Facade cleaners who wash hotel and office fronts now pay for lifts, ropes and closed pavements. They need a hose-fed drone: a tethered flying washer that takes purified water from a pump on the ground and sprays it on the glass, while the operator stays on the pavement and watches a live picture. It works outdoors in its own spray, close to walls, and touches them now and then. One person carries it from the van, sets it up and packs it away with hand tools.

The hose is given: 6 mm bore, 10 mm outside, 75 g/m when filled. The aircraft carries the lowest 18 m; higher up, a line from the roof bears the rest. Water must also be shut off at the aircraft.

The maker is a small aircraft builder. It can call on machine shops, foundries, moulders, composite and sheet-metal firms, printing bureaus, board assemblers and the usual component dealers.

| Need | Target or limit |
|---|---|
| Volume | 60 a year |
| Hanging hose and joint | 1.4 kg |
| Water | 100 bar, 8 l/min |
| Full thrust, against take-off weight with hose | at least 1.7 times |
| Flight between stops | 18 minutes |
| Size ready to fly | at most 1.6 m long, 1.6 m wide, 0.5 m high |
| Weight ready to fly, without hose | at most 9.5 kg |
| Nozzle ahead of everything else | at least 200 mm |
| Pressed on a wall at 30 degrees of lean | rotors touch nothing |
| Weather and spray | IP55 |
| Packing away | one person, 15 minutes |
| Cost | €8,000 to build; €20,000 for all tooling |

The designer's answer:

**What the hose and the jet ask for**

I start with the loads. The hose hangs 1.4 kg, or 14 N, under the belly. At 100 bar water leaves the nozzle at about 141 m/s, so 8 l/min pushes back with 0.133 kg/s × 141 m/s = 19 N. The aircraft's pieces add up to about 8.7 kg, which makes 10.1 kg, or 99 N, at take-off. Holding against the jet then takes a lean of about 11 degrees.

How many rotors? I size both layouts at the 1.6 m limits, less 0.2 m of length for the nozzle, with 50 mm between discs and 46 mm of guard outside each. Six rotors, three abreast, get 469 mm propellers and 1.04 m² of disc. Four get 629 mm and 1.24 m², with two drives fewer. Four it is, and I don't need all that area. Propellers of 533 mm give 0.89 m², for which the ideal hover power is about 665 W. Doubled for losses, that is 1.33 kW. The motors stand 751 mm apart in front, 613 mm behind and 580 mm fore and aft, which leaves 50 mm between the discs on each side.

Power could come up the tether. At 45 V, 18 m of 2.5 mm² twin copper weighs 0.8 kg and loses 19 V at the 78 A peak, so the motors would be weakest when they are needed most. A higher voltage needs a 3.5 kW converter on board and puts that voltage beside the water. I carry two packs of 45 V and 5.9 Ah, 531 Wh together. Eighteen minutes at 1.33 kW uses 400 Wh.

**Rotors that hang in the spray**

Each rotor lifts 25 N in hover, at about 3,250 rpm and 0.77 N m. The hose hangs 107 mm ahead of centre, so with the jet on I estimate 0.84 N m at the front rotors. A motor with a 10 mm stator, rated 0.7 N m, would overheat there and could drop the aircraft on people. I take the same diameter with a 15 mm stator. Torque grows with that length, so the rating is 0.7 × 15 / 10 = 1.05 N m, and the front pair runs at four fifths of it.

Double thrust, 50 N, needs about 4,600 rpm and 1.55 N m, or 750 W at the shaft. A direct-drive outrunner of 900 W, 120 rpm/V, covers this without a reducer. At 0.08 N m/A the peak takes 19.5 A, and the driver board gives 20 A. The motors hang under their pods with windows in the bell's lower face, so water drains out and the pod's top is free for antennas. Thrust passes from bell to lower bearing to motor base.

The blades are where tooling money goes. A 35 g blade with its centre 125 mm from the shaft pulls with 0.035 × 0.125 × 482² = 1.02 kN at 4,600 rpm. I mould them in glass-filled nylon, four of each hand per aircraft. Covers, caps, guard fittings and battery cases are sintered in PA12, which needs no moulds at 60 a year.

**Arms that fold and stay locked**

The front arm carries 50 N at 365 mm, so 18.3 N m reaches its seat. Where the 22 × 1 tube leaves its root fitting, 281 mm from the motor, the stress is 14.1 N m / 331 mm³ = 42 MPa. Even trebled at the root pin's hole that is 126 MPa, and aluminium 7075 stands about 160 MPa in fatigue. Carbon would be lighter: there are about 175 cm³ of arm, leg, lance and rim tube, so some 0.2 kg. I take stock aluminium tube because of the cost target, and pay in weight.

With upright hinges, the folded front and rear arms would meet beside the body. I lean the hinge axes 23 degrees in front and 16 degrees the other way behind, so the front arms fold down and back, under the rear ones. A simple hinge pin would leave play at the motor. So a sleeve with a thread of 2 mm pitch pulls its cone over both halves of the joint and wedges them together. Seven turns free it, and a sprung ball keeps it tight. Socket and root are turned and milled from 7075.

Folding also moves the weight. With the front arms folded, the rear ones still out, the front lance off and the packs in, I estimate the mass centre 74 mm behind centre and 285 mm up. Skids that end 112 mm behind centre would let a tilt of 8 degrees tip the aircraft. Mine end 181 mm behind, and (181 − 74) / 285 gives about 20 degrees.

The sockets bolt to a milled 6061 tray with walls up to 40 mm high. A screwed 1.2 mm deck closes it into a box, since an open tray would twist under unequal thrust. A milled keel below takes the legs, the power board and the hose lanyard. The sintered hull keeps water out. It also takes the belly plate's screws, and the lanyard's anchor clamps plate and hull to the keel.

**Keeping blades off the wall**

Full guard rings don't fit: two rims of 312 mm outer radius need 625 mm, and the side rotors stand 584 mm apart. Each guard is therefore an arc of 131 degrees on four carbon spokes. The spokes run 58 mm above the blades' plane, and posts bring the rim down to 6 mm above it, since lifting blades bend up. The rim clears the tips by 41 mm and the corner fittings by 27 mm.

At 30 degrees of lean the aircraft presses on the wall with 10.1 × 9.81 × tan 30° = 57 N, and one spoke may have to take it all: 29 N across it, and 50 N along it, which I count at the foot of its post as the worst place. Spokes of 5 × 3 mm would let about 46 N bring a guard to the blades. I take carbon tube of 7 × 5 mm, 3.3 times as stiff, which comes down about 18 mm of the 58 above the blade tips. A blade lifting 25 N against its pull of 1.02 kN rises about 25 / 1,020 × 247 = 6 mm. The hub grips each spoke over 20 mm, so 10.1 N m presses its nylon with 6 × 10,100 / (7 × 20²) = 22 MPa. The posts widen from 6 mm at the rim to 11 mm at the spoke.

**The wet side**

An 8 × 1 stainless liner carries the water; at 10 MPa its hoop stress is 10 × 6 / 2 = 30 MPa, and annealed 316 yields at about 200 MPa. Alone it would be limp. A 14 × 1 aluminium sleeve makes the lance 3.3 times as stiff. The nozzle ends 826 mm ahead of centre, and a union at 416 mm splits the lance for the van. Hose, quick coupling, swivel and shut-off valve hang under the belly. Across a 4 mm way, 10 MPa pushes with 126 N and the coil pulls 15 N at most, so the bought valve must be a pilot-operated type, which the parts list doesn't ask for yet.

The vision computer sits on a heat sink that closes a wet duct through the hull, with a sealed fan in it. The inertial sensors ride on gel, and the compass sits in the nose, away from the motor currents. A fork under the nose can take a further camera.

**Leads, assembly and service**

A 5 mm supply lead, a 2 mm data lead and the antenna coaxials run through a 12 mm way in each hinge. Folding draws 25 mm of them through the socket, so they lie in waves inside the body. Each pack has its own 50 A fuse, against 39 A at peak, and each arm has one of 25 A.

Motors are built first, then arms with their leads. Fan, sink and computer go into the hull, then the frame with keel and power board, then sockets, boards and nose. Arms are pinned and plugged in before the deck closes. Legs, belly kit, lance and packs follow. Fan and sink come out by a side hatch, but the power board needs the chassis out, which I accept as a rare job.

**Check against the brief**

- Hanging hose, 1.4 kg: met by calculation. With all 18 m and the jet on, the front motors give 0.84 N m of their rated 1.05. Motor temperature is to be tested.
- Thrust: met by calculation, at 200 N / 99 N = 2.0. Held in trim against hose and jet, the front rotors still have 1.55 / 0.84 = 1.85 times their load.
- Flight time: met by calculation, with about a quarter of the charge left at 10.1 kg with the jet on; to be tested in wind.
- Size: met, at 1.43 m long with the lance, 1.38 m wide and 0.43 m high.
- Weight: met, at about 8.7 kg.
- Nozzle lead: met, 223 mm ahead of the guards.
- Wall contact: met by calculation for the guards, since 57 N on one spoke and the blades' rise use about 24 mm of the 58 above the blades. Blades that strike a guard could drop the aircraft on people, so before release one is push-tested at 57 N. Nose first it isn't met yet: the nozzle touches before the guards, and 29 N across the lance pitches the nose down with 29 × 0.826 = 24 N m. At that lean the rotors carry the aircraft with 114 N, at most 100 N of it in front, so they can hold (100 − 14) × 0.29 = 25 N m. That leaves nothing for control, so the flight software must level the aircraft as soon as the nozzle touches.
- Water: the tube holds 100 bar by calculation; flow, shut-off and a proof test of the welds are to come. The 1.1 mm nozzle passes 0.95 mm² × 141 m/s = 8.0 l/min only without losses, so it needs a slightly wider bore.
- IP55: to be tested. Foam gaskets, sealing washers and vent membranes are there for it.
- Live picture: a nose camera feeds the radio through the vision computer; range and delay are untested.
- Packing: to be tested. Packs and guards come off and cords are unclipped before the arms fold. If the packs are left in, the skids still keep the aircraft standing, with about 20 degrees in hand at the worst stage.
- Cost: not costed. Build and tooling both have to be priced before release. Sintered covers, stock aluminium tube and moulds for the blades alone serve it.
- Volume: 60 a year suits these processes.

design.py (build123d, millimetres) builds the pieces and their assembly, and ends with product, the parts list, where each made piece names the folder of its shop programs. Its other words: bodies: what moves as one, the first standing still; joins: how the copies of a body hold; joints: a tree, each at 0 in the pose drawn; after: joints that move first; holds_by: the pair that keeps a setting, or hand, or load; stops: copies that meet at the end of a range; followers: pushed along until they touch; springs: their two ends; cables: drawn only; order: each copy with the way it comes from, and how far; show: about six seconds of the product at work; comes_out: pulls right out; in_place: wound, tied or threaded where it sits; carries: the load of its use; yearly: how many are made in a year; spec: the ratings, loads, sizes and flows of such a product; turn: leaves its place by turning; drives: what moves each axis; tools: tool points with their payload; balances: it walks, flies, swims or balances. Part 1 of 4:

FILE: design.py
"""Hose-fed window-washing quadcopter. X runs along the lance, Y to the left; it stands on its skids."""
import math

from build123d import *


PITCH = {2: 0.4, 2.5: 0.45, 3: 0.5, 4: 0.7, 5: 0.8, 6: 1}
CLEAR = {2: 2.4, 2.5: 2.9, 3: 3.4, 4: 4.5, 5: 5.5, 6: 6.6}
G18_D, G18_PITCH, G18_CORE = 9.73, 0.907, 8.8  # ISO 228 G1/8, made up with thread sealant
GLUE = 0.1  # on the diameter, metal in metal
FIT = 0.2  # on the diameter, in sintered nylon
BOND = 0.03  # on the diameter, for retaining compound
WALL, PCB, BOARD_R = 2, 1.6, 3
GASKET, GASKET_SET, GASKET_W = 3, 2, 3  # closed-cell foam, squeezed by a third
GASKET_GIVE = (GASKET - GASKET_SET) / 2  # on each face
SEAL_WASHER, SEAL_WASHER_T = {2.5: (6, 2.7), 3: (7, 3.2)}, 0.5  # nylon, under the heads of screws that pass a cover
DOWEL_D, DOWEL_L, TIGHT = 2, 8, 0.02
INSERT_D, INSERT_L, COUNTERSINK = 4, 5, 6.8
BREATHER_D, BREATHER_T, BREATHER_HOLE = 10, 0.3, 4  # passes air and no water

# Arms: seat on the frame, angle off the nose, distance to the motor
FRONT_ROOT, FRONT_ANGLE, FRONT_REACH = (141, 42), 66, 365
REAR_ROOT, REAR_ANGLE, REAR_REACH = (-136, 40), 120, 308
ARM_Z = 360  # all heights
FRONT_LEAN, REAR_LEAN, FOLD = 23, -16, 102  # the front arms fold down and back, the rear ones up and forward
TUBE_D, TUBE_WALL = 22, 1

# Skin of the body; rows are (height, inset from the widest outline)
NOSE_X, TAIL_X, HALF_WIDTH, DECK_R = 165, -161, 53, 10
HULL_Z, CHINE_Z, RIM_Z, TOP_Z = 240, 280, 384, 406
HULL_TUCK, HULL_EDGE_R = 6, 8
COVER_Z = RIM_Z + GASKET_SET
COVER_ROWS = [(COVER_Z, 0), (392, 1.2), (399, 5), (404, 11), (TOP_Z, 18)]
COVER_ROOM_ROWS = [(COVER_Z + WALL, 2.2), (392, 3.3), (398, 6.8), (402, 11.6), (TOP_Z - WALL, 18.4)]
BAY_X, BAY_Z = 6, 336
STATIC_PORT_Z = 322  # for the barometer, in the still air between the packs
COMPASS, COMPASS_T, COMPASS_Z = (16, 16), 5, 300  # in the nose, away from the motor currents
COVER_SCREWS, COVER_SEAT_Z = [(x, y) for x in (-102, 0, 102) for y in (-34, 34)], 401.5
NOSE_Z, NOSE_DEPTH, NOSE_BASE, NOSE_FACE, NOSE_R = 342, 16, (56, 76), (49, 66), 9
NOSE_SCREW_Y, NOSE_SCREW_Z, NOSE_SEAT = 17, (317, 346), 9.5
CAMERA_Z, CAMERA_D, NOSE_SENSOR_Z = 327, 14, 361
SENSOR, SENSOR_DEPTH = (40, 10), 10
TAIL_SENSOR_Z, TOP_SENSOR_X, SIDE_SENSOR_Z = 372, 128, 369  # the side sets look out above and between the rotors
HATCH, HATCH_X, HATCH_Z, HATCH_R, HATCH_SEAT = (80, 50), 79, 310, 5, WALL + GASKET_SET  # to power board, computer and fan
HATCH_SCREWS, HATCH_POST_D = [(x, y) for x in (-34.5, 34.5) for y in (-19.5, 19.5)], 6
BEACON_D, BEACON_X, BUTTON_X, BUTTON_D = 16, 76, -124, 12
FORK_Z, FORK_H, FORK_W, FORK_BASE = 282, 7, 8, 4
FORK_PRONG, FORK_BRACE_X = [(4, 22), (20, 33), (47, 38), (66, 46)], 35
FORK_SCREW_Y, FORK_SCREW_Z = 14, 296

# Frame, deck and keel. Frame and deck form a closed box against twist
FRAME_INSET, FRAME_Z, FLOOR, FRAME_WALL, SILL_H, SILL_W = 3, BAY_Z + WALL, 1.5, 1.5, 16, 44
TOWER_T, TOWER_H, TOWER_SCREW_Y, FRAME_FILLET = 6, 40, 13, 6.5
DECK_Z, DECK_T, DECK_TAP, CLINCH_D = FRAME_Z + TOWER_H, 1.2, 6, 4.2
SENSOR_NOTCH_Z = SIDE_SENSOR_Z - SENSOR[1] / 2 - 1
WALL_SCREWS, WALL_BOSS_D = [(x, y) for x in (-84, -30, 30, 84) for y in (-47.3, 47.3)], 5.4
DECK_WINDOWS = [[(0, 0), (42, 0), (0, 28)], [(52, 7), (90, 32), (90, 41), (14, 41), (14, 32)], [(62, 0), (128, 0), (128, 25), (100, 25)]]  # one quarter
POST_D, COVER_POST_D, BOSS_D, BOSS_H = 9, 11, 7, 8
FRAME_WINDOWS = [(110, 0, 30, 36), (70, 36, 26, 14), (70, -36, 26, 14), (-96, 0, 28, 30)]
KEEL_X, KEEL_T, KEEL_Z, KEEL_SADDLE_Z = 19, 20, HULL_Z + WALL, 278
KEEL_POST_Y, KEEL_POST_W, KEEL_PAD, KEEL_PAD_D = 40, 8, 3, 6
KEEL_EYE_Z, KEEL_EYE = 266, (28, 14)
KEEL_TAP, KEEL_DOWEL_X = 10, KEEL_X - 6.5

# Cooling duct across the hull, wet inside and shut by the heat sink
DUCT_X, DUCT_W, DUCT_MOUTH, DUCT_TOP, DUCT_ROOF = 92, 32, 72, 284, 6
VENTS, VENT_PITCH, VENT, VENT_Z = 5, 6, (22, 3.4), 265
DRAIN_D, DRAIN_Y, DRAIN_Z = 4, 38, HULL_Z + 3.5  # one at each end, sunk into the duct's floor
SINK, SINK_T, SINK_SCREW_X, SINK_GASKET = (54, 84), 3.5, 23.5, (DUCT_W + 2 * GASKET_W, DUCT_MOUTH + 2 * GASKET_W)  # all screws lie on the dry side
SINK_SCREWS = [(x * SINK_SCREW_X, y) for x in (-1, 1) for y in (-33, 33)]
SINK_INSERT_D, SINK_INSERT_L, ACCESS_D, FAN_GROMMET_D = 3.5, 4, 8, 7  # undone through deck and frame, the sink and the fan come out by a hatch
FINS, FIN_PITCH, FIN, FIN_H, FIN_Y = 5, 7, (2, 56), 16, -6
FAN, FAN_T, FAN_Y = 30, 7, 30
COMPUTER_SCREWS, EAR_T = [(x * SINK_SCREW_X, y) for x in (-1, 1) for y in (-15, 15)], 2.5

# Boards, with their screws and the places of their plugs
POWER_BOARD, POWER_Z = (90, 66), 301
POWER_SCREWS = [(x, y) for x in (-KEEL_POST_Y, KEEL_POST_Y) for y in (-17, 17)]
POWER_PLUGS = {"front left": (7, 26), "front right": (-7, 26), "rear left": (20, 26), "rear right": (-20, 26),
               "flight": (32, -28), "computer": (8, -28), "fan": (-4, -28), "valve": (-15, -28), "button": (-36, -28)}
FLIGHT_BOARD, FLIGHT_X = (76, 52), 52
FLIGHT_SCREWS = [(x, y) for x in (-34, 34) for y in (-22, 22)]
FLIGHT_PLUGS = {"power": (0, 21), "inertial": (-32, 8), "radio": (-32, -8), "computer": (32, 11), "compass": (0, -21), "top beacon": (32, 0), "belly beacon": (32, -11),
                "front left": (19, 21), "front right": (19, -21), "rear left": (-19, 21), "rear right": (-19, -21)}
IMU_X, IMU_CASE, IMU_CASE_H, IMU_FLOOR, IMU_BOARD, IMU_PLUG = -36, 32, 11, 5, (26, 26), (0, 8)
IMU_SCREWS, DAMPER_PITCH, DAMPER_D, DAMPER_H = [(-9.5, -9.5), (9.5, -9.5)], 22, 6, 6  # on gel the unit swings at 15 to 31 Hz, under the rotors' 54
RADIO_X, RADIO_SCREWS, MODULE_H = -96, [(-22, 0), (22, 0)], 9
RADIO_JACKS_X, RADIO_JACK_Y, JACK_D, JACK_H, COAX_D = {"front link": 12, "rear link": 2, "rear satellite": -8}, 10, 3.5, 4, 1.4  # MMCX, left and right
RADIO_PLUGS = {"flight": (13, 0), "video": (4, 0)}
DRIVER_D, DRIVER_Z, SUPPLY_PITCH, PHASE_SPREAD = 48, -5.5, 6, 30
CONTACT_D, CONTACT_SOCKET_D, CONTACT_L, CONTACT_HOLE = 2, 3, 3.6, 3.1  # the driver board plugs down onto the motor's pins
SUPPLY_PLUG, SUPPLY_PLUG_H, SUPPLY_KEY, SUPPLY_KEY_D = (7, 11), 5.2, (-21.8, 0), 1.6
DRIVER_PLUGS = {"supply": (-19.5, 0), "phases": (21, 0), "lamp": (-8, 16.5), "control": (-8, -16.5)}

# Batteries, rails and latch
PACK_Y, PACK, PACK_Z, PACK_R, PACK_WALL = 27, (51, 99), 286, 6, 1.6
PACK_L, PACK_HEEL, LID_T = BAY_X - TAIL_X - 0.2, (18, 46), 2.5
CELLS_FROM, CELLS_L, CELL_PAD_T, ROOM_Y = 13, 132, 3, -3
SWELL_PAD, SWELL_PAD_T, PACK_BREATHER = (38, 128), 6, (0, -20)  # the twelve pouches lie flat and swell into the foam below them
GRIP, GRIP_MOUTH, GRIP_TOP, GRIP_DEPTH, CORE_X, CORE = (38, 44), 22, 38, 19, 17, (10, 4.4)
BMS_BOARD, BMS_DEPTH, BMS_Y, BMS_PEGS = (42, 78), CELLS_FROM - CELL_PAD_T, -2, [(0, 34), (0, -34)]
BMS_PLUGS = {"plus": (-16, 34), "minus": (15, 30), "taps": (0, -28)}
PLUG, PLUG_L, PLUG_SOCKET_L = (7, 22), 23, 22
PLUG_SOCKET, PLUG_MOUTH = (14, 29), (8, 23)
PLUG_PINS_Y, PLUG_PIN_D, BMS_PLUG_Y, CELL_WIRE_D = (8.8, 4.8, -4.8, -8.8), 2.4, POWER_Z - PACK_Z - BMS_Y, 2.8
RAIL_X, RAIL_L, RAIL_H, RAIL_STEM, RAIL_HEAD, RAIL_LIP = -155, 155, 6.5, 8, 16, 2.5
RAIL_SCREWS_X, RAIL_PLAY = (-118, -65, -12), 0.4
RAIL_NOSE, RAIL_TAPER, SLOT_FLARE, SLOT_END = 10, 2.5, 1.5, 5  # lead-ins; the slot is shut at the grip, so a pack goes in one way only
LATCH_Z, LATCH_R, LATCH_REACH, LATCH_T, LATCH_TURN = 349, 12, 28, 6, 90
PEG_R, PEG_D, PEG_H, PEG_TRACK = 7.5, 4.5, 3.5, 2
SPRING_D, SPRING_WIRE, SPRING_COILS, SPRING_FREE, SPRING_L, LATCH_LIFT = 8.5, 0.9, 3, 12, 8, 1.8  # 17 N on the latch, 25 N lifted
PIVOT_D, PIVOT_BORE = 6, 3.2
LATCH_GRIP = FRAME_INSET + LATCH_T + SPRING_L
LATCH_SLEEVE = [(5.6, 0), (PIVOT_D, 0.3), (PIVOT_D, LATCH_GRIP), (13, LATCH_GRIP), (13, LATCH_GRIP + 1.5)]

# Arm hinge: Z along the arm from its seat, X toward the fold. Turned outlines are (diameter, z).
SPIGOT_D, SPIGOT_L, HINGE_D, WAY_D = 16, 6.5, 32, 12
FLANGE_D, FLANGE_Z, SOCKET_PLAY = 40, FRAME_INSET + GASKET_SET, 1.6  # the flange seals on the hull's face, so the hull's hole can be wide
SOCKET_SCREWS, SOCKET_SEAT_Z, SOCKET_COUNTERBORE = [(x, y) for x in (-4, 4) for y in (-10.5, 10.5)], 10, 6
PIN_X, PIN_Z, PIN_D = 16, 21, 5
KNUCKLE_FROM, KNUCKLE_R, KNUCKLE_W = 7, 7, 25
LUG_R, LUG_W, BUSH_D, BUSH_FLANGE = 6.5, 14, 7, 0.8
SOCKET_END, ROOT_FROM, LOCK_Z, TONGUE_END, TONGUE_X = PIN_Z + KNUCKLE_R, PIN_Z + KNUCKLE_R + 0.3, 34, 48, -7.5
FORK_GAP = LUG_W + 2 * BUSH_FLANGE + 0.1
FORK_FLOOR_X = PIN_X - LUG_R - 0.5
FORK_BACK_Z = PIN_Z - (LUG_R - KNUCKLE_R * math.cos(math.radians(FOLD))) / math.sin(math.radians(FOLD))  # the folded stop
LOCK_CONE = [(30, LOCK_Z), (30, LOCK_Z + 0.5), (27.5, TONGUE_END)]  # part on the socket's tongue, part on the root: the sleeve wedges them together
LOCK_THREAD, LOCK_PITCH, LOCK_TURNS, THREAD_Z, STOP_D, STOP_SEAT = 27, 2, 7, 52, 28, 24.4
TUBE_Z, ROOT_END, SLEEVE_FROM, SLEEVE_END, SLEEVE_D = 51, 84, LOCK_CONE[1][1], 78, 35
ROOT_PIN_Z, ROOT_PIN_L = (SLEEVE_END + ROOT_END) / 2, 5  # through stop ring, root and tube: sets the motor upright
SOCKET_DOWEL_X, WAY_EASE = -12.5, 0.5
SOCKET_TAIL = [(14.8, -SPIGOT_L), (SPIGOT_D - 0.03, 0.6 - SPIGOT_L), (SPIGOT_D - 0.03, 0), (HINGE_D, 0), (HINGE_D, FLANGE_Z), (FLANGE_D, FLANGE_Z), (FLANGE_D, KNUCKLE_FROM)]
TONGUE_PROUD = 0.06  # on the diameter: the sleeve meets the tongue before it can seat on the root alone
SOCKET_TONGUE = [(HINGE_D, LOCK_Z), *[(d + TONGUE_PROUD, z) for d, z in LOCK_CONE]]
ROOT_SHANK = [*LOCK_CONE, (LOCK_THREAD, TONGUE_END + 1), (LOCK_THREAD, SLEEVE_END - 1), (25, SLEEVE_END), (STOP_SEAT, SLEEVE_END), (STOP_SEAT, ROOT_END)]
ROOT_BORE = [(WAY_D, TUBE_Z), (TUBE_D + GLUE, TUBE_Z), (TUBE_D + GLUE, ROOT_END - 0.3), (22.7, ROOT_END)]
SLEEVE = [(SLEEVE_D, SLEEVE_FROM), (SLEEVE_D, 49), (31, 52), (31, SLEEVE_END - 1), (30, SLEEVE_END)]
SLEEVE_NUT_Z = (54, SLEEVE_END - LOCK_TURNS * LOCK_PITCH)
SLEEVE_BORE = [*LOCK_CONE[1:], (LOCK_CONE[-1][0], SLEEVE_NUT_Z[0]), (LOCK_THREAD, SLEEVE_NUT_Z[0]),
               (LOCK_THREAD, SLEEVE_NUT_Z[1]), (STOP_D + 0.3, SLEEVE_NUT_Z[1]), (STOP_D + 0.3, SLEEVE_END)]
FLUTES, FLUTE_D, FLUTE_R = 16, 4, 18.4
DETENT_D, DETENT_L, DETENT_BALL, DETENT_OUT = 6, 7, 5, 1.5  # its ball drops into the end of a flute of the tight sleeve
HINGE_PIN = [(8, -16.5), (9, -16), (9, -KNUCKLE_W / 2), (PIN_D - 0.03, -KNUCKLE_W / 2), (PIN_D - 0.03, KNUCKLE_W / 2 - 0.5), (4, KNUCKLE_W / 2), (4, 21), (3, 21.5)]
HINGE_BUSH = [(11.6, -BUSH_FLANGE), (12.6, -0.3), (12.6, 0), (BUSH_D - BOND, 0), (BUSH_D - BOND, 5.5), (6.4, 6)]
THRUST_D, THRUST_OUT = 8, 1.6
DISC_D, DISC_BORE, DISC_T, DISC_CONE, DISC_H = 12, 4.2, 0.6, 0.4, 1.4  # two nested disc springs, pressed half flat, brake the fold with 1.4 N m
THRUST_L = THRUST_OUT + (KNUCKLE_W - LUG_W) / 2 - BUSH_FLANGE
THRUST_BUSH = [(DISC_D, 0), (DISC_D, 1), (THRUST_D - 0.03, 1), (THRUST_D - 0.03, THRUST_L - 0.3), (7.4, THRUST_L)]

# Pod and motor: origin where the arm's axis meets the shaft's, X outward
POD_D, POD_H, POD_FLOOR, NECK_X, NECK_W, POD_SPIGOT_L = 54, 28, 2.5, -36, 24, 30
POD_TOP, POD_FLOOR_Z = POD_H / 2, POD_FLOOR - POD_H / 2
POD_SCREWS, POD_BOSS_D, CAP_SEAT_Z = [(0, 20.5), (0, -20.5)], 7, 18.5
TUBE_SCREW_X, TUBE_SCREW_HOLE, GUARD_SCREW_X, GUARD_SCREW_Z, GUARD_TAP = NECK_X - 12, 2.55, -32, 9, 8
LAMP_Z, LAMP_D, LAMP_L = 8, 5, 3.2
PHASE_D, PHASE_HOLE, CABLE_LINER_L = 4, 4.5, 42
PHASE_PIN = [(CONTACT_D, -17), (CONTACT_D, -16), (PHASE_D - GLUE, -16), (PHASE_D - GLUE, -10.5), (CONTACT_D, -9.5), (CONTACT_D, -3.5), (1, -2.5)]
MOTOR_CIRCLE, MOTOR_PILOT, MOTOR_D = 30, 20, 67
BEARING_D, BEARING_W, SHAFT_D, BEARING_Z = 15, 5, 6, (-18, -37)  # 696
STATOR_D, STATOR_BORE, STATOR_Z, STATOR_H, SLOTS, POLES = 60, 22, -36, 15, 24, 28
BASE_BOSS_Z, BEARING_SEAT, BELL_BORE = -19.5, BEARING_D + BOND, SHAFT_D - 0.03  # the outer rings slip in and are bonded
MOTOR_BASE = [(21, -37), (STATOR_BORE - 0.04, -36.5), (STATOR_BORE - 0.04, STATOR_Z + STATOR_H), (25, STATOR_Z + STATOR_H), (25, BASE_BOSS_Z),
              (37, BASE_BOSS_Z), (37, -16), (MOTOR_D, -16), (MOTOR_D, -15), (MOTOR_D - 2, -POD_TOP), (MOTOR_PILOT - 0.05, -POD_TOP),
              (MOTOR_PILOT - 0.05, -12.4), (19.2, -12)]
MOTOR_BASE_BORE = [(15.6, -37), (BEARING_SEAT, -36.7), (BEARING_SEAT, -32), (13, -32), (13, -18), (BEARING_SEAT, -18), (BEARING_SEAT, -12.3), (15.6, -12)]
YOKE_BORE, YOKE_STEP, YOKE_Z, YOKE_BREAK, MAGNET_BORE = 64.6, 63.8, (-42, -18), 0.3, STATOR_D + 0.8
YOKE = [(MOTOR_D - 2 * YOKE_BREAK, YOKE_Z[0]), (MOTOR_D, YOKE_Z[0] + YOKE_BREAK), (MOTOR_D, YOKE_Z[1] - YOKE_BREAK), (MOTOR_D - 2 * YOKE_BREAK, YOKE_Z[1])]
YOKE_INSIDE = [(YOKE_BORE + 2 * YOKE_BREAK, YOKE_Z[0]), (YOKE_BORE, YOKE_Z[0] + YOKE_BREAK), (YOKE_BORE, STATOR_Z + STATOR_H), (YOKE_STEP, STATOR_Z + STATOR_H),
               (YOKE_STEP, YOKE_Z[1] - YOKE_BREAK), (YOKE_STEP + 2 * YOKE_BREAK, YOKE_Z[1])]  # the magnets stop on the step
PROP_Z, PROP_PILOT, BELL_TOP_Z = -46, 10, -40
BELL = [(9.2, -49), (PROP_PILOT - 0.05, -48.6), (PROP_PILOT - 0.05, PROP_Z), (26, PROP_Z), (32, -43.5), (MOTOR_D - 2, -43.5), (MOTOR_D, -42.6),
        (MOTOR_D, YOKE_Z[0]), (YOKE_BORE - 0.06, YOKE_Z[0]), (YOKE_BORE - 0.06, -40.3), (64, BELL_TOP_Z), (8.5, BELL_TOP_Z), (8.5, BEARING_Z[1])]
BELL_SPOKES, BELL_SPOKE_W, BELL_WINDOW_R = 6, 5, (17, 30)
WAVE, SHAFT_WASHER, BLADE_WASHER = 0.5, (8.8, 6.2), (12, 6.4)  # wave washers, 1 high when free
SHAFT_CAP_Z, SHAFT_CAP_T, SHAFT_CAP_D = BEARING_Z[0] + BEARING_W + WAVE, 1.5, 8.8  # the cap seats on the shaft, so only the washer loads the balls
SHAFT_STEP_Z, SHAFT_SLIP, SHAFT_TAP = -26, SHAFT_D - 0.01, 7  # the upper bearing slides on the shaft
SHAFT = [(5.4, -49), (SHAFT_D, -48.4), (SHAFT_D, SHAFT_STEP_Z), (SHAFT_SLIP, SHAFT_STEP_Z + 0.5), (SHAFT_SLIP, SHAFT_CAP_Z - 0.3), (5.4, SHAFT_CAP_Z)]
CAP_DOME = [(POD_D, POD_TOP + GASKET_SET), (POD_D, 19), (47, 24), (22, 29)]
CAP_WALL, CAP_WELL_D = 1.6, 9.4  # the walls of the screws' wells run up into the dome
AERIAL_D, AERIAL_L, AERIAL_Z, MAST_TOP = 6, 22, 22, 70
PUCK_D, PUCK_Z, GNSS_D, GNSS_H = 36, 50, 26, 14
FAIRING = [(24, 0), (29, 8), (29, 59)]

# Propeller, 533 x 254. Blade rows: from the pivot, leading edge, trailing edge, thickness, that of the trailing edge, camber, twist
PROP_D, BLADE_X, BLADE_ROOT_W, BLADE_ROOT_T, BLADE_ROOT_L = 533, 20, 18, 4.5, 22
HUB_T, HUB_PLATE_T, HUB_SCREW_Y, HUB_BAR_W = 4, 3, 8.5, 8
HUB_GAP = BLADE_ROOT_T + WAVE
PIVOT_STUD, PIVOT_SHOULDER, PIVOT_END = 4, HUB_T + HUB_GAP, 18
PIVOT_THREAD_Z = PIVOT_SHOULDER + HUB_PLATE_T - 1
BLADE_PIN = [(8.4, -1.5), (9, -1.2), (9, 0), (PIVOT_D + 0.03, 0), (PIVOT_D + 0.03, PIVOT_SHOULDER - 0.3), (5.7, PIVOT_SHOULDER), (PIVOT_STUD, PIVOT_SHOULDER),
             (PIVOT_STUD, PIVOT_END - 0.5), (3, PIVOT_END)]  # a blade pulls with 1 kN at full speed; hub and plate both bear the pin
BLADE_Z = PROP_Z - HUB_T - BLADE_ROOT_T / 2
TAIL_T = 0.9  # the thinnest trailing edge that fills
BLADE_ROWS = [(18, 7.8, -7.8, 3.9, 3, 0, 0), (43, 13, -17, 5, 1.5, 0.7, 13), (68, 19, -28, 4.8, TAIL_T, 1.3, 21), (93, 21, -32, 4.4, TAIL_T, 1.3, 19.5),
              (118, 20, -31, 4, TAIL_T, 1.2, 16), (143, 18, -28, 3.5, TAIL_T, 1, 14), (168, 16, -24, 3, TAIL_T, 0.9, 12), (193, 13, -21, 2.6, TAIL_T, 0.8, 11),
              (220, 9, -17, 2.1, TAIL_T, 0.6, 9.5), (PROP_D / 2 - BLADE_X, 0, -12, 1.5, TAIL_T, 0.3, 8.5)]
AEROFOIL = [(0.02, 0.39), (0.08, 0.72), (0.25, 0.99), (0.5, 0.88), (0.75, 0.52), (1, 0)]  # share of the chord, share of the thickness

# Guard. Spokes: angle at the hub, angle at the rim
GUARD_R, GUARD_ARC, GUARD_HUB_D, GUARD_HUB_H, GUARD_EAR, GUARD_GAP = 310, 131, 61, 27, 4, 0.5
SPOKE_Z, RIM_DROP = 6, 52  # the spokes pass high over the blades, and posts carry the rim down to them; they bend up in flight
RIM_D, RIM_WALL, SPOKE_D, SPOKE_BORE, SPOKE_R, SPOKE_L, SPOKE_GRIP, HUB_GRIP = 5, 0.8, 7, 5, 31, 278, 12, 20
INNER_SPOKE, OUTER_SPOKE = (50, 24), (92, 64)
CORD_EYE, CORD_HOOK_R, CORD_CLIP = (-3, 13), 4, [(3, 8), (6, 11), (6, 17), (3, 20)]

# Legs: Z along the strut from its seat on the keel
LEG_SEAT, LEG_LEAN, TOE_OUT = (33, 256), 30, 5
STRUT_D, STRUT_Z, SKID_D, SKID_FROM, SKID_TO = 18, 34, 14, -200, 140
PAD_D, PAD_BORE, PAD_L, PAD_END, TEE_L, TEE_H, TEE_FLOOR = 20, 13.5, 18, 3, 40, 34, 10
LEG_L = (LEG_SEAT[1] - PAD_D / 2) / math.cos(math.radians(LEG_LEAN))
STRUT_L = round(LEG_L - TEE_FLOOR - STRUT_Z)
LEG_D, LEG_PITCH, LEG_MOUTH, LEG_THREAD_Z, LEG_PILOT, LEG_PILOT_L, LEG_FLOOR = 24, 1.5, 72, 60, 12, 4, 5
LEG_DOWEL_Y, LEG_TAP, KEY_D, KEY_L = 9, 17, 3, 6  # the two pins leave the way to the screw free
KEY_Z = {1: 37, -1: 51}  # by side: a leg turned round stops short, and its collar can't reach the thread
NOTCH_L = {side: z - STRUT_Z + KEY_D for side, z in KEY_Z.items()}
LEG_SOCKET = [(11, -LEG_PILOT_L), (LEG_PILOT - 0.05, -3.5), (LEG_PILOT - 0.05, 0), (LEG_D, 0), (LEG_D, LEG_MOUTH - 1), (22, LEG_MOUTH)]
LEG_SOCKET_BORE = [(CLEAR[6], -LEG_PILOT_L), (CLEAR[6], LEG_FLOOR), (STRUT_D + 0.2, LEG_FLOOR), (STRUT_D + 0.2, LEG_MOUTH - 0.4), (19, LEG_MOUTH)]
STRUT_RING_D, STRUT_RING_L = 21.5, 8
LEG_COLLAR = [(28, 62), (30, 63), (30, 78), (24, 86)]
LEG_COLLAR_BORE = [(LEG_D, 62), (LEG_D, 74), (22.4, 74), (22.4, LEG_MOUTH + STRUT_RING_L), (18.5, LEG_MOUTH + STRUT_RING_L), (18.5, 86)]

# Washing kit
BELLY = [(6, 25), (32, 27), (80, 43), (174, 45)]
PLATE_T, BELLY_Z, BELLY_WALL, BELLY_R = 3, 200, 1.6, 10
PLATE_Z = HULL_Z - PLATE_T
PLATE_SCREWS = [(x, s * y) for x, y in ((39, 18), (132, 22)) for s in (-1, 1)]
PLATE_WINDOWS = [(98, -10, 46, 46), (142, 0, 26, 28), (34, 0, 16, 16)]
BELLY_SCREWS, BELLY_SEAT_Z = [(x, s * y) for x, y in ((22, 15), (150, 33)) for s in (-1, 1)], 205
BELLY_SENSOR, BELLY_BEACON, GROMMET = (118, -24), (80, -20), (52, -12)
SENSOR_TILT, SENSOR_DROP, INLET_HOLE = 20, 4, 22  # the downward set looks away from the hose
LANCE_Z, LANCE_D, LINER_D = 219, 14, 8
HANGERS_X, HANGER_T, HANGER_W, HANGER_SCREW_Y, HANGER_TAP, CLAMP_GAP, CLAMP_H = (64, 164), 10, 29, 11, 6, 0.5, 10
VALVE_X, VALVE_Y, VALVE_BODY, VALVE_DROP, VALVE_SCREW_X, VALVE_WAY, VALVE_STROKE = 107, 28, (24, 20), 12, 8, 4, 5
COIL_D, COIL_Y = 22, (12, 56)
SWIVEL_L, COUPLER_L, HOSE_END_L, PORT_L = 20, 30, 24, 6
LINER_BEND_X, LINER_VALVE_X, REAR_LINER_END, FRONT_LINER = 56, 93, 384, (436, 806)
REAR_SLEEVE, FRONT_SLEEVE, CONE_X = (58, 356), (440, 782), 765
PLUG_D, LINER_SEAT = LANCE_D - 2 * TUBE_WALL - GLUE, LINER_D + GLUE
LANCE_BUSH = [(LANCE_D, -1.5), (LANCE_D, 0), (PLUG_D, 0), (PLUG_D, 11.5), (11, 12)]
UNION_X, UNION_THREAD, UNION_PITCH, UNION_THREAD_Z, UNION_WAY, UNION_SEAL_Z, UNION_SEAL = 416, 18, 1.5, -14, 4.5, -7, 7
CORD, GROOVE_W = 1.5, 2
FERRULE = [(15.6, -84), (16.5, -82), (16.5, -38), (20, -28)]  # bridges the gap in which the liner is welded
UNION_BODY = [(10, -48), (LANCE_D, -45), (LANCE_D, -28), (20, -28), (20, -17), (UNION_THREAD, -17), (UNION_THREAD, -1), (16, 0)]
UNION_BODY_BORE = [(LINER_SEAT, -48), (LINER_SEAT, REAR_LINER_END - UNION_X), (6, REAR_LINER_END - UNION_X), (6, -13), (9.5, -13), (9.5, -1.2), (10.5, 0)]
UNION_NIPPLE = [(8.6, -12), (9.45, -11), (9.45, 0), (16, 0), (16, 4), (LANCE_D, 4), (LANCE_D, FRONT_SLEEVE[0] - UNION_X),
                (PLUG_D, FRONT_SLEEVE[0] - UNION_X), (PLUG_D, 47.5), (11, 48)]
UNION_NIPPLE_BORE = [(UNION_WAY, -12), (UNION_WAY, FRONT_LINER[0] - UNION_X), (LINER_SEAT, FRONT_LINER[0] - UNION_X), (LINER_SEAT, 48)]
UNION_NUT = [(22, -16), (24, -15), (24, 10), (17, 28)]
UNION_NUT_BORE = [(18.4, -16), (18.4, -12), (UNION_THREAD, -12), (UNION_THREAD, 0.5), (16.4, 0.5), (16.4, 4), (14.5, 4), (14.5, 28)]
SPLASH_CONE = [(17, -14), (20, -3), (34, 4), (34, 11), (17, 18)]
HOLDER = [(11, -7), (14, -3), (14, 13.5), (13, 14)]
HOLDER_BORE = [(LINER_SEAT, -7), (LINER_SEAT, 0), (6, 0), (6, 3), (G18_CORE, 3), (G18_CORE, 6), (G18_D, 6), (G18_D, 14)]
NOZZLE_X, NOZZLE_L, ORIFICE = FRONT_LINER[1] + HOLDER[-1][1], 6, 1.1
ANCHOR, ANCHOR_EYE_Z, ANCHOR_EYE = [(8, -50), (10, -49), (10, 0), (5, 0), (5, 12.4), (3.8, 13)], -44, 4
HOSE_D, HOSE_JOINT, HOSE_JOINT_D, HOSE_JOINT_L, HOSE_HEADING = 10, (316, 923), 30, 44, 77
LINE_KNOT, LINE_HEADING = 305, -59


# ---------------------------------------------------------------- features

CUT = Mode.SUBTRACT
UP, DOWN, AHEAD, BACK, LEFT, RIGHT = (Vector(v) for v in ((0, 0, 1), (0, 0, -1), (1, 0, 0), (-1, 0, 0), (0, 1, 0), (0, -1, 0)))
SIDES = (1, -1)


def polar(radius, angle, z=0):
    return Vector(radius * math.cos(math.radians(angle)), radius * math.sin(math.radians(angle)), z)


def turn(outside, bore=0, plane=Plane.XY, mode=Mode.ADD):
    """Revolves an outline of (diameter, z) about the plane's normal; the bore is a diameter or a second outline."""
    inside = bore if isinstance(bore, list) else [(bore, outside[0][1]), (bore, outside[-1][1])]
    with BuildSketch(Plane(plane.origin, plane.x_dir, -plane.y_dir)) as half:
        Polygon(*[(d / 2, z) for d, z in outside + inside[::-1]], align=None)
    revolve(half.sketch, Axis(plane.origin, plane.z_dir), mode=mode)


def rod(d, at, along, length, mode=Mode.ADD):
    with BuildSketch(Plane(Vector(at), z_dir=along)) as section:
        Circle(d / 2)
    extrude(section.sketch, length, mode=mode)


def bosses(d, points, z0, z1, plane=Plane.XY, mode=Mode.ADD):
    with BuildSketch(plane.offset(z0)) as section:
        with Locations(*points):
            Circle(d / 2)
    extrude(section.sketch, z1 - z0, mode=mode)


def holes(d, points, z0, z1, plane=Plane.XY):
    bosses(d, points, z0, z1, plane, CUT)


def tapped(d, at, along, depth):
    """A blind thread, drilled three pitches deeper."""
    rod(d, at, along, depth, CUT)
    rod(d - PITCH[d], at, along, depth + 3 * PITCH[d], CUT)


def block(size, z0, z1, radius=0, at=(0, 0), plane=Plane.XY, mode=Mode.ADD):
    with BuildSketch(plane.offset(z0)) as section:
        with Locations(at):
            RectangleRounded(*size, radius) if radius else Rectangle(*size)
    extrude(section.sketch, z1 - z0, mode=mode)


def hexagon(flats, z0, z1, plane=Plane.XY, mode=Mode.ADD):
    with BuildSketch(plane.offset(z0)) as section:
        RegularPolygon(flats / 2, 6, major_radius=False)
    extrude(section.sketch, z1 - z0, mode=mode)


def grown(size, by):
    return tuple(v + by for v in size)


def turned(outside, bore=0):
    with BuildPart() as piece:
        turn(outside, bore)
    return piece.part


def ring(d, bore, z0, z1):
    return turned([(d, z0), (d, z1)], bore)


def deck_outline(z, inset, side_inset=None, radius=DECK_R):
    """The body seen from above: an octagon whose slanted faces stand square to the arms."""
    half, corners = HALF_WIDTH - (inset if side_inset is None else side_inset), []
    for root, angle, end in ((FRONT_ROOT, FRONT_ANGLE, NOSE_X - inset), (REAR_ROOT, REAR_ANGLE, TAIL_X + inset)):
        n = polar(1, angle)
        reach = n.dot(Vector(root)) + FRAME_INSET - inset
        corners += sorted([(end, (reach - n.X * end) / n.Y), ((reach - n.Y * half) / n.X, half)], reverse=True)
    with BuildSketch(Plane.XY.offset(z)) as outline:
        Polygon(*corners, *[(x, -y) for x, y in corners[::-1]], align=None)
        fillet(outline.vertices(), radius)
    return outline.sketch


def belly_outline(z, inset=0):
    with BuildSketch(Plane.XY.offset(z)) as outline:
        Polygon(*[(x, -y) for x, y in BELLY], *BELLY[::-1], align=None)
        fillet(outline.vertices(), BELLY_R)
        if inset:
            offset(amount=-inset)
    return outline.sketch


# ---------------------------------------------------------------- places

class Arm:
    """Where one arm, its hinge and its pod lie. spin is 1 for a rotor that turns anticlockwise seen from above."""

    def __init__(self, front, side):
        root, angle, self.reach, lean = (FRONT_ROOT, FRONT_ANGLE, FRONT_REACH, FRONT_LEAN) if front else (REAR_ROOT, REAR_ANGLE, REAR_REACH, REAR_LEAN)
        self.front, self.side, self.spin = front, side, -side if front else side
        self.name = ("front " if front else "rear ") + ("left" if side > 0 else "right")
        self.root, self.way = Vector(root[0], side * root[1], ARM_Z), polar(1, side * angle)
        tilt = polar(1, lean)
        self.hinge = Plane(self.root, polar(tilt.X, side * angle - 90 * self.spin, -tilt.Y), self.way)
        self.pod = Plane(self.root + self.way * self.reach, self.way, UP)
        self.pin_way = Vector(self.hinge.y_dir.dot(self.pod.y_dir), self.hinge.y_dir.Z)  # where the root's pin lies, seen along the tube

    def cord_eye(self, side):
        return spot(self.pod, *spot(rim_plane(OUTER_SPOKE, side), CORD_EYE[0], side * CORD_EYE[1]))


def leg_plane(side):
    lean = polar(1, LEG_LEAN)
    return Plane((KEEL_X, side * LEG_SEAT[0], LEG_SEAT[1]), BACK * side, (0, side * lean.Y, -lean.X))


def tee_plane(side):
    """X along the skid, Z as nearly along the strut as the toe-out lets it."""
    leg, way = leg_plane(side), polar(1, side * TOE_OUT)
    return Plane(leg.origin + leg.z_dir * LEG_L, way, way * leg.z_dir.dot(way) - leg.z_dir)


def spoke_plane(angles, side=1):
    start = polar(SPOKE_R, side * angles[0], SPOKE_Z)
    return Plane(start, UP, polar(GUARD_R, side * angles[1], SPOKE_Z) - start)


def rim_plane(angles, side=1):
    return Plane(polar(GUARD_R, side * angles[1], SPOKE_Z - RIM_DROP), polar(1, side * angles[1]), UP)


def spot(plane, x=0, y=0, z=0):
    return plane.from_local_coords((x, y, z))


def on(plane, x=0, y=0, z=0, way=UP):
    """The place of a piece at a point of a plane, with its Z along way."""
    return plane.location * Plane((x, y, z), LEFT if abs(way.X) > 0.9 else AHEAD, way).location


ARMS = [Arm(front, side) for front in (True, False) for side in SIDES]
HINGES, PODS = [arm.hinge for arm in ARMS], [arm.pod for arm in ARMS]
LEGS, TEES = [leg_plane(side) for side in SIDES], [tee_plane(side) for side in SIDES]
SPOKES = [spoke_plane(angles, side) for angles in (INNER_SPOKE, OUTER_SPOKE) for side in SIDES]
CORDS = [(ARMS[a], ARMS[b]) for a, b in ((0, 2), (2, 3), (3, 1), (1, 0))]
CORD_ENDS = [(arm, side, Plane(arm.cord_eye(side), UP, other.cord_eye(-side) - arm.cord_eye(side))) for pair in CORDS for side in SIDES for arm, other in [pair[::side]]]
SUPPLY_PINS = [(DRIVER_PLUGS["supply"][0], side * SUPPLY_PITCH / 2) for side in SIDES]
PHASE_PINS = [tuple(polar(DRIVER_PLUGS["phases"][0], k * PHASE_SPREAD))[:2] for k in (1, 0, -1)]
MOTOR_SCREWS = [tuple(polar(MOTOR_CIRCLE / 2, 45 + 90 * k))[:2] for k in range(4)]
BLADE_PIVOTS, HUB_SCREWS = [(side * BLADE_X, 0) for side in SIDES], [(0, side * HUB_SCREW_Y) for side in SIDES]
HANGER_SCREWS = [(x, side * HANGER_SCREW_Y) for x in HANGERS_X for side in SIDES]
VALVE_SCREWS = [(VALVE_X + side * VALVE_SCREW_X, VALVE_Y) for side in SIDES]
RAIL_SCREWS = [(x, side * PACK_Y) for side in SIDES for x in RAIL_SCREWS_X]
KEEL_SCREWS, KEEL_DOWELS = ([(x, side * KEEL_POST_Y) for side in SIDES] for x in (KEEL_X, KEEL_DOWEL_X))
DECK_SCREWS = WALL_SCREWS + [tuple(arm.root - arm.way * TOWER_T / 2 + arm.pod.y_dir * side * TOWER_SCREW_Y)[:2] for arm in ARMS for side in SIDES]
SINK_ACCESS = [(DUCT_X + x, y) for x, y in SINK_SCREWS if x > 0]  # the rear screws lie under windows
FRAME_BOSSES = [(FLIGHT_X + x, y) for x, y in FLIGHT_SCREWS] + [(RADIO_X + x, y) for x, y in RADIO_SCREWS]
NOSE_SCREWS = [(side * NOSE_SCREW_Y, z - NOSE_Z) for z in NOSE_SCREW_Z for side in SIDES]
NOSE_INSERTS = [(side * y, z) for y, z in ((NOSE_SCREW_Y, NOSE_SCREW_Z[0]), (FORK_SCREW_Y, FORK_SCREW_Z)) for side in SIDES]
BODY = Plane.XY
NOSE = Plane((NOSE_X + GASKET_SET, 0, NOSE_Z), LEFT, AHEAD)
LATCH = Plane((TAIL_X, 0, LATCH_Z), DOWN, BACK)
POWER = Plane((KEEL_X + KEEL_T / 2 + KEEL_PAD, 0, POWER_Z), LEFT, AHEAD)
FLIGHT, RADIO = (Plane((x, 0, FRAME_Z + BOSS_H), AHEAD, UP) for x in (FLIGHT_X, RADIO_X))
IMU = Plane((IMU_X, 0, FRAME_Z + FLOOR + DAMPER_H), AHEAD, UP)
DUCT = Plane((DUCT_X, 0, DUCT_TOP), AHEAD, UP)
PACKS = [Plane((BAY_X, side * PACK_Y, PACK_Z), LEFT, AHEAD) for side in SIDES]
LANCE = Plane((0, 0, LANCE_Z), LEFT, AHEAD)
VALVE = Plane((VALVE_X, VALVE_Y, LANCE_Z), AHEAD, UP)
INLET = Plane(spot(VALVE, z=-VALVE_DROP), AHEAD, DOWN)
HOSE_TAIL = spot(INLET, z=SWIVEL_L + COUPLER_L + HOSE_END_L)
HOSE = Plane((*HOSE_JOINT, HOSE_JOINT_D / 2), UP, polar(1, HOSE_HEADING))
HATCHES = [Plane((HATCH_X, side * HALF_WIDTH, HATCH_Z), AHEAD, LEFT * side) for side in SIDES]
SENSORS = [Plane(spot(NOSE, 0, NOSE_SENSOR_Z - NOSE_Z, NOSE_DEPTH), LEFT, AHEAD), Plane((TAIL_X, 0, TAIL_SENSOR_Z), LEFT, BACK),
           *[Plane((0, side * HALF_WIDTH, SIDE_SENSOR_Z), AHEAD, LEFT * side) for side in SIDES], Plane((TOP_SENSOR_X, 0, TOP_Z), LEFT, UP),
           Plane((*BELLY_SENSOR, BELLY_Z - SENSOR_DROP), AHEAD, DOWN.rotate(Axis.X, -SENSOR_TILT))]
BEACONS = [Plane((BEACON_X, 0, TOP_Z), AHEAD, UP), Plane((*BELLY_BEACON, BELLY_Z), AHEAD, DOWN)]
PACK_ROOM = (PACK[0] - 2 * PACK_WALL, PACK[1] - 2 * PACK_WALL + 2 * ROOM_Y)
BLADE_SWING = 180 - math.degrees(math.atan2(HUB_SCREW_Y, BLADE_X) + math.asin((HUB_BAR_W + BLADE_ROOT_W) / 2 / math.hypot(HUB_SCREW_Y, BLADE_X)))


# ---------------------------------------------------------------- body

def sensor_window(plane):
    block(grown(SENSOR, 2 * FIT), -SENSOR_DEPTH, 1, 3, plane=plane, mode=CUT)


def hatch_opening(plane):
    with BuildSketch(plane) as opening:
        Rectangle(*grown(HATCH, -2 * GASKET_W))
        with Locations(*HATCH_SCREWS):
            Circle(HATCH_POST_D / 2 + GASKET_W, mode=CUT)
    return opening.sketch


def hull_form(inset):
    """The hull's skin, or the room within it: upright sides, a tucked chin, and the battery bay under the tail."""
    with BuildPart() as form:
        loft([deck_outline(HULL_Z + inset, HULL_TUCK + inset, radius=DECK_R - inset), deck_outline(CHINE_Z, inset, radius=DECK_R - inset)])
        fillet(form.edges().group_by(Axis.Z)[0], HULL_EDGE_R - inset)
        extrude(deck_outline(CHINE_Z, inset, radius=DECK_R - inset), RIM_Z - CHINE_Z)
        with Locations((BAY_X + inset, 0, BAY_Z + inset)):
            Box(2 * PACK_L, 4 * HALF_WIDTH, BAY_Z, align=(Align.MAX, Align.CENTER, Align.MAX), mode=CUT)
    return form.part


def make_hull():
    with BuildPart() as room:
        add(hull_form(WALL))
        depth = HULL_Z - DUCT_TOP
        block((DUCT_W + 2 * WALL, 2 * HALF_WIDTH), depth, 0, plane=DUCT, mode=CUT)
        block((SINK[0], 2 * HALF_WIDTH), -DUCT_ROOF, 0, plane=DUCT, mode=CUT)
        bosses(POST_D, SINK_SCREWS, -DUCT_ROOF - WALL, 0, DUCT, CUT)
        bosses(POST_D, PLATE_SCREWS, HULL_Z, HULL_Z + 9, mode=CUT)
        bosses(POST_D, NOSE_INSERTS, NOSE_X - 11, NOSE_X, Plane.YZ, CUT)
        bosses(POST_D, NOSE_SCREWS[2:], -GASKET_SET - FRAME_INSET, 0, NOSE, CUT)  # pads against the frame
        for plane in HATCHES:
            block(grown(HATCH, 4.6), -HATCH_SEAT - WALL, 0, HATCH_R + WALL, plane=plane, mode=CUT)
            bosses(POST_D, HATCH_SCREWS, -HATCH_SEAT - INSERT_L - 1.5, 0, plane, CUT)
    with BuildPart() as duct:
        block((DUCT_W, 2 * HALF_WIDTH), depth, -DUCT_ROOF, plane=DUCT)
        add(hull_form(WALL), mode=Mode.INTERSECT)
        block((DUCT_W, DUCT_MOUTH), -DUCT_ROOF, 0, plane=DUCT)
        block((DUCT_W, DUCT_MOUTH - 2 * FAN_Y), depth, 0, at=(0, FAN_Y), plane=DUCT, mode=CUT)
        block((FAN + 2 * FIT, FAN_T + 2 * FIT), -FAN, 0, at=(0, FAN_Y), plane=DUCT)
        rod(FAN - 3, spot(DUCT, 0, FAN_Y - FAN_T, -FAN / 2), LEFT, 2 * FAN_T)
    with BuildPart() as hull:
        add(hull_form(0))
        add([room.part, duct.part], mode=CUT)
        for hinge in HINGES:
            holes(HINGE_D + SOCKET_PLAY, [(0, 0)], -1, FLANGE_Z, hinge)
        for leg in LEGS:
            holes(LEG_D + 2 * FIT, [(0, 0)], 0, STRUT_Z, leg)
        for side in SIDES:
            with BuildSketch(Plane((DUCT_X, side * HALF_WIDTH, VENT_Z), AHEAD, RIGHT * side)):
                with GridLocations(VENT_PITCH, 0, VENTS, 1):
                    SlotOverall(*VENT, rotation=90)
            extrude(amount=HULL_TUCK + WALL, mode=CUT)
            rod(DRAIN_D, (DUCT_X, side * DRAIN_Y, DRAIN_Z), LEFT * side, HALF_WIDTH - DRAIN_Y, CUT)
            block(PLUG_MOUTH, BAY_X, BAY_X + WALL, 1, (side * PACK_Y, POWER_Z), Plane.YZ, CUT)
        with BuildSketch(Plane.XZ):  # lead-in for the battery sockets' gaskets
            with Locations((BAY_X + WALL, FRAME_Z)):
                RegularPolygon(1.2, 4)
        extrude(amount=KEEL_POST_Y, both=True, mode=CUT)
        for plane in HATCHES:
            block(grown(HATCH, 3 * FIT), -HATCH_SEAT, 0, HATCH_R, plane=plane, mode=CUT)
            extrude(hatch_opening(plane), -HATCH_SEAT - WALL, mode=CUT)
            holes(INSERT_D, HATCH_SCREWS, -HATCH_SEAT - INSERT_L - 0.5, 0, plane)
        block(grown(SINK_GASKET, 2 * FIT), -GASKET_SET, 0, GASKET_W, plane=DUCT, mode=CUT)
        holes(SINK_INSERT_D, SINK_SCREWS, -SINK_INSERT_L - 1.5, 0, DUCT)
        holes(BREATHER_HOLE, [(0, STATIC_PORT_Z)], BAY_X, BAY_X + WALL, Plane.YZ)
        for plane in SENSORS[1:4]:
            sensor_window(plane)
        holes(INSERT_D, PLATE_SCREWS, HULL_Z, HULL_Z + 7)
        holes(4, BELLY_SCREWS, HULL_Z, HULL_Z + 0.8)  # room for the screws' tips
        holes(INSERT_D, NOSE_INSERTS, NOSE_X - 9, NOSE_X, Plane.YZ)
        holes(CLEAR[3], NOSE_SCREWS[2:], -3 * WALL, 0, NOSE)
        holes(12, [(0, CAMERA_Z - NOSE_Z)], -3 * WALL, 0, NOSE)
        holes(10, [(0, NOSE_SENSOR_Z - NOSE_Z)], -3 * WALL, 0, NOSE)
        holes(CLEAR[3], RAIL_SCREWS, BAY_Z, FRAME_Z)
        holes(CLEAR[5], [(KEEL_X, 0)], HULL_Z, KEEL_Z)
        holes(WAY_D, [GROMMET], HULL_Z, KEEL_Z)
        holes(PIVOT_D + 2 * FIT, [(0, 0)], -WALL, 0, LATCH)
        bosses(PEG_D, [(-PEG_R, 0)], 0, PEG_H, LATCH)
    return hull.part


def make_hatch():
    """Lies flush in the hull's side; its screws end in blind inserts."""
    with BuildPart() as hatch:
        block(HATCH, -WALL, 0, HATCH_R)
        bosses(HATCH_POST_D, HATCH_SCREWS, -HATCH_SEAT, -WALL)
        for side in SIDES:
            block((54, WALL), -SENSOR_DEPTH, -WALL, at=(0, side * (HATCH[1] / 2 - GASKET_W - 1.5)))  # ribs against the gasket's push
        holes(CLEAR[3], HATCH_SCREWS, -HATCH_SEAT, 0)
    return hatch.part


def make_hatch_gasket():
    with BuildPart() as gasket:
        block(HATCH, 0, GASKET, HATCH_R)
        extrude(hatch_opening(Plane.XY), GASKET, mode=CUT)
        holes(HATCH_POST_D, HATCH_SCREWS, 0, GASKET)
    return gasket.part


def make_top_cover():
    with BuildPart() as cover:
        loft([deck_outline(*row) for row in COVER_ROWS])
        loft([deck_outline(*row, radius=DECK_R - WALL) for row in COVER_ROOM_ROWS], mode=CUT)
        extrude(deck_outline(COVER_Z, WALL + 0.3, radius=DECK_R - WALL), -4)  # locating lip
        extrude(deck_outline(COVER_Z - 4, 2 * WALL, radius=DECK_R - 3), 8, mode=CUT)
        bosses(COVER_POST_D, COVER_SCREWS, DECK_Z + DECK_T, TOP_Z - 1.5)
        holes(CLEAR[3], COVER_SCREWS, DECK_Z + DECK_T, TOP_Z)
        holes(SEAL_WASHER[3][0] + 0.6, COVER_SCREWS, COVER_SEAT_Z, TOP_Z + 1)
        sensor_window(SENSORS[4])
        holes(BEACON_D + 2 * FIT, [(BEACON_X, 0)], TOP_Z - WALL, TOP_Z)
        holes(BUTTON_D + FIT, [(BUTTON_X, 0)], TOP_Z - WALL, TOP_Z)
    return cover.part


def make_top_gasket():
    with BuildPart() as gasket:
        extrude(deck_outline(0, 0), GASKET)
        extrude(deck_outline(0, WALL, radius=DECK_R - WALL), GASKET, mode=CUT)
    return gasket.part

def make_nose_cover():
    with BuildPart() as nose:
        for inset, mode in ((0, Mode.ADD), (WALL, CUT)):
            for size, z in ((NOSE_BASE, 0), (NOSE_FACE, NOSE_DEPTH - inset)):
                with BuildSketch(Plane.XY.offset(z)):
                    RectangleRounded(*grown(size, -2 * inset), NOSE_R - inset)
            loft(mode=mode)
        fillet(nose.edges().group_by(Axis.Z)[-1], WALL)
        bosses(COVER_POST_D, NOSE_SCREWS, -GASKET_SET, NOSE_DEPTH - 1)
        holes(CLEAR[3], NOSE_SCREWS, -GASKET_SET, NOSE_DEPTH)
        holes(SEAL_WASHER[3][0] + 0.6, NOSE_SCREWS, NOSE_SEAT, NOSE_DEPTH)
        holes(CAMERA_D + 2 * FIT, [(0, CAMERA_Z - NOSE_Z)], 0, NOSE_DEPTH)
        sensor_window(Plane((0, NOSE_SENSOR_Z - NOSE_Z, NOSE_DEPTH), AHEAD, UP))
    return nose.part


def make_nose_gasket():
    with BuildPart() as gasket:
        block(NOSE_BASE, 0, GASKET, NOSE_R)
        block(grown(NOSE_BASE, -2 * GASKET_W), 0, GASKET, NOSE_R - GASKET_W, mode=CUT)
    return gasket.part


def make_gimbal_fork():
    """The empty camera mount: two prongs with eyes for dampers."""
    with BuildPart() as fork:
        with BuildSketch():
            for a, b in zip(FORK_PRONG, FORK_PRONG[1:]):
                SlotCenterPoint((Vector(a) + Vector(b)) / 2, b, FORK_W - 0.4)
            with Locations(*FORK_PRONG[1:3]):
                Circle(FORK_W / 2)
            with Locations(FORK_PRONG[-1]):
                Circle(6)
                Circle(2.5, mode=CUT)
            mirror(about=Plane.XZ)
            with Locations((FORK_BRACE_X, 0)):
                Rectangle(FORK_W, 2 * FORK_PRONG[1][1] + 4)
            Rectangle(FORK_BRACE_X, 30, align=(Align.MIN, Align.CENTER))
        extrude(amount=FORK_H)
        block((54, 20), 0, FORK_BASE, at=(0, 10), plane=Plane.YZ)
        fillet(fork.edges().filter_by(Axis.X).group_by(Axis.Z)[-1], 6)
        holes(CLEAR[3], [(side * FORK_SCREW_Y, FORK_SCREW_Z - FORK_Z) for side in SIDES], 0, FORK_BASE, Plane.YZ)
    return fork.part


def make_frame():
    """A deep tray: its thick corners take the arms, and its thin sides run from corner to corner."""
    with BuildPart() as frame:
        extrude(deck_outline(FRAME_Z, FRAME_INSET, radius=DECK_R - FRAME_INSET), TOWER_H)
        with BuildSketch(Plane.XY.offset(FRAME_Z + FLOOR)) as well:
            add(deck_outline(0, FRAME_INSET + TOWER_T, FRAME_INSET + FRAME_WALL, FRAME_FILLET))
            with Locations(*WALL_SCREWS):
                Circle(WALL_BOSS_D / 2, mode=CUT)
            fillet([v for v in well.vertices() if abs(v.X) < WALL_SCREWS[-1][0] + WALL_BOSS_D], FRAME_FILLET)
        extrude(amount=TOWER_H, mode=CUT)
        block((2 * NOSE_X, SILL_W), FRAME_Z + SILL_H, DECK_Z, mode=CUT)
        block((SENSOR[0] + 2, 2 * HALF_WIDTH), SENSOR_NOTCH_Z, DECK_Z, mode=CUT)
        for hinge in HINGES:
            holes(SPIGOT_D, [(0, 0)], -TOWER_T, 0, hinge)
            holes(3, SOCKET_SCREWS, -TOWER_T, 0, hinge)
            holes(DOWEL_D + 0.05, [(SOCKET_DOWEL_X, 0)], -TOWER_T, 0, hinge)
        bosses(BOSS_D, FRAME_BOSSES, FRAME_Z, FRAME_Z + BOSS_H)
        for x, y, *size in FRAME_WINDOWS:
            block(size, FRAME_Z, FRAME_Z + FLOOR, 5, (x, y), mode=CUT)
        for x, y in DECK_SCREWS:
            tapped(2.5, (x, y, DECK_Z), DOWN, DECK_TAP)
        holes(2.5, FRAME_BOSSES, FRAME_Z, FRAME_Z + BOSS_H)
        for d, points in ((CLEAR[3], RAIL_SCREWS), (CLEAR[4], KEEL_SCREWS), (DOWEL_D + 0.05, KEEL_DOWELS), (ACCESS_D, SINK_ACCESS)):
            holes(d, points, FRAME_Z, FRAME_Z + FLOOR)
        holes(3, NOSE_SCREWS[2:], -2 * TOWER_T, 0, NOSE)
        holes(3, [(0, 0)], -2 * TOWER_T, 0, LATCH)
    return frame.part


def make_deck():
    """Shuts the frame from above, and ties its corners together. Crossed braces stand between its windows."""
    with BuildPart() as deck:
        extrude(deck_outline(0, FRAME_INSET, radius=DECK_R - FRAME_INSET), DECK_T)
        with BuildSketch() as windows:
            for corners in DECK_WINDOWS:
                Polygon(*corners, align=None)
            mirror(about=Plane.XZ)
            mirror(about=Plane.YZ)
            fillet(windows.vertices(), 4)
        extrude(amount=DECK_T, mode=CUT)
        for d, points in ((CLEAR[2.5], DECK_SCREWS), (CLINCH_D, COVER_SCREWS), (ACCESS_D, SINK_ACCESS)):
            holes(d, points, 0, DECK_T)
    return deck.part


def make_keel():
    """Hangs under the frame; carries the legs, the power board and the hose."""
    slope, outer = math.tan(math.radians(LEG_LEAN)), KEEL_POST_Y + KEEL_POST_W / 2
    half = [(LEG_SEAT[0] - (LEG_SEAT[1] - KEEL_Z) / slope, KEEL_Z), (outer, LEG_SEAT[1] + (outer - LEG_SEAT[0]) * slope), (outer, FRAME_Z)]
    with BuildPart() as keel:
        with BuildSketch(Plane.YZ.offset(KEEL_X - KEEL_T / 2)):
            Polygon(*half, *[(-y, z) for y, z in half[::-1]], align=None)
            with Locations((0, FRAME_Z)):
                RectangleRounded(2 * KEEL_POST_Y - KEEL_POST_W, 2 * (FRAME_Z - KEEL_SADDLE_Z), 6, mode=CUT)
            with Locations((0, KEEL_EYE_Z)):
                SlotOverall(*KEEL_EYE, mode=CUT)
        extrude(amount=KEEL_T)
        bosses(KEEL_PAD_D, POWER_SCREWS, -KEEL_PAD, 0, POWER)
        for point in POWER_SCREWS:
            tapped(2.5, spot(POWER, *point), BACK, BOSS_H)
        for x, y in KEEL_SCREWS:
            tapped(4, (x, y, FRAME_Z), DOWN, KEEL_TAP)
        holes(DOWEL_D - TIGHT, KEEL_DOWELS, FRAME_Z - DOWEL_L / 2 - 1, FRAME_Z)
        tapped(5, (KEEL_X, 0, KEEL_Z), UP, KEEL_TAP)
        for leg in LEGS:
            turn([(2, -LEG_PILOT_L - 3.5), (LEG_PILOT, -LEG_PILOT_L - 0.5), (LEG_PILOT, 0)], plane=leg, mode=CUT)
            tapped(6, leg.origin, -leg.z_dir, LEG_TAP)
            holes(DOWEL_D + 0.05, [(0, LEG_DOWEL_Y)], -DOWEL_L / 2 - 1, 0, leg)
    return keel.part


def make_heat_sink():
    with BuildPart() as sink:
        block(SINK, 0, SINK_T, 3)
        with BuildSketch():
            with Locations((0, FIN_Y)), GridLocations(FIN_PITCH, 0, FINS, 1):
                Rectangle(*FIN)
        extrude(amount=-FIN_H)
        holes(CLEAR[2.5], SINK_SCREWS, 0, SINK_T)
        holes(2.5, COMPUTER_SCREWS, 0, SINK_T)
        holes(FAN_GROMMET_D, [(0, FAN_Y)], 0, SINK_T)  # passes the fan's plug
    return sink.part


def make_sink_gasket():
    with BuildPart() as gasket:
        block(SINK_GASKET, 0, GASKET, GASKET_W)
        block((DUCT_W, DUCT_MOUTH), 0, GASKET, 0.5, mode=CUT)
    return gasket.part


def make_plug_gasket():
    """Shuts the hull against a battery socket, with the pack in or out."""
    with BuildPart() as gasket:
        block(PLUG_SOCKET, 0, GASKET, 2)
        block(PLUG_MOUTH, 0, GASKET, 1, mode=CUT)
    return gasket.part


def make_inertial_case():
    with BuildPart() as case:
        block((IMU_CASE, IMU_CASE), 0, IMU_CASE_H, 4)
        block(grown(IMU_BOARD, 2), IMU_FLOOR, IMU_CASE_H, 3.5, mode=CUT)
        holes(2, IMU_SCREWS, 0, IMU_FLOOR)
    return case.part


def circuit_board(size, *drilled):
    """drilled: a diameter with its points, for the screws and the heaviest leads."""
    with BuildPart() as board:
        block(size, 0, PCB, BOARD_R)
        for d, points in drilled:
            holes(d, points, 0, PCB)
    return board.part


def make_power_board():
    return circuit_board(POWER_BOARD, (2.7, POWER_SCREWS), (PLUG_PIN_D, [(side * PACK_Y, y) for side in SIDES for y in PLUG_PINS_Y]))
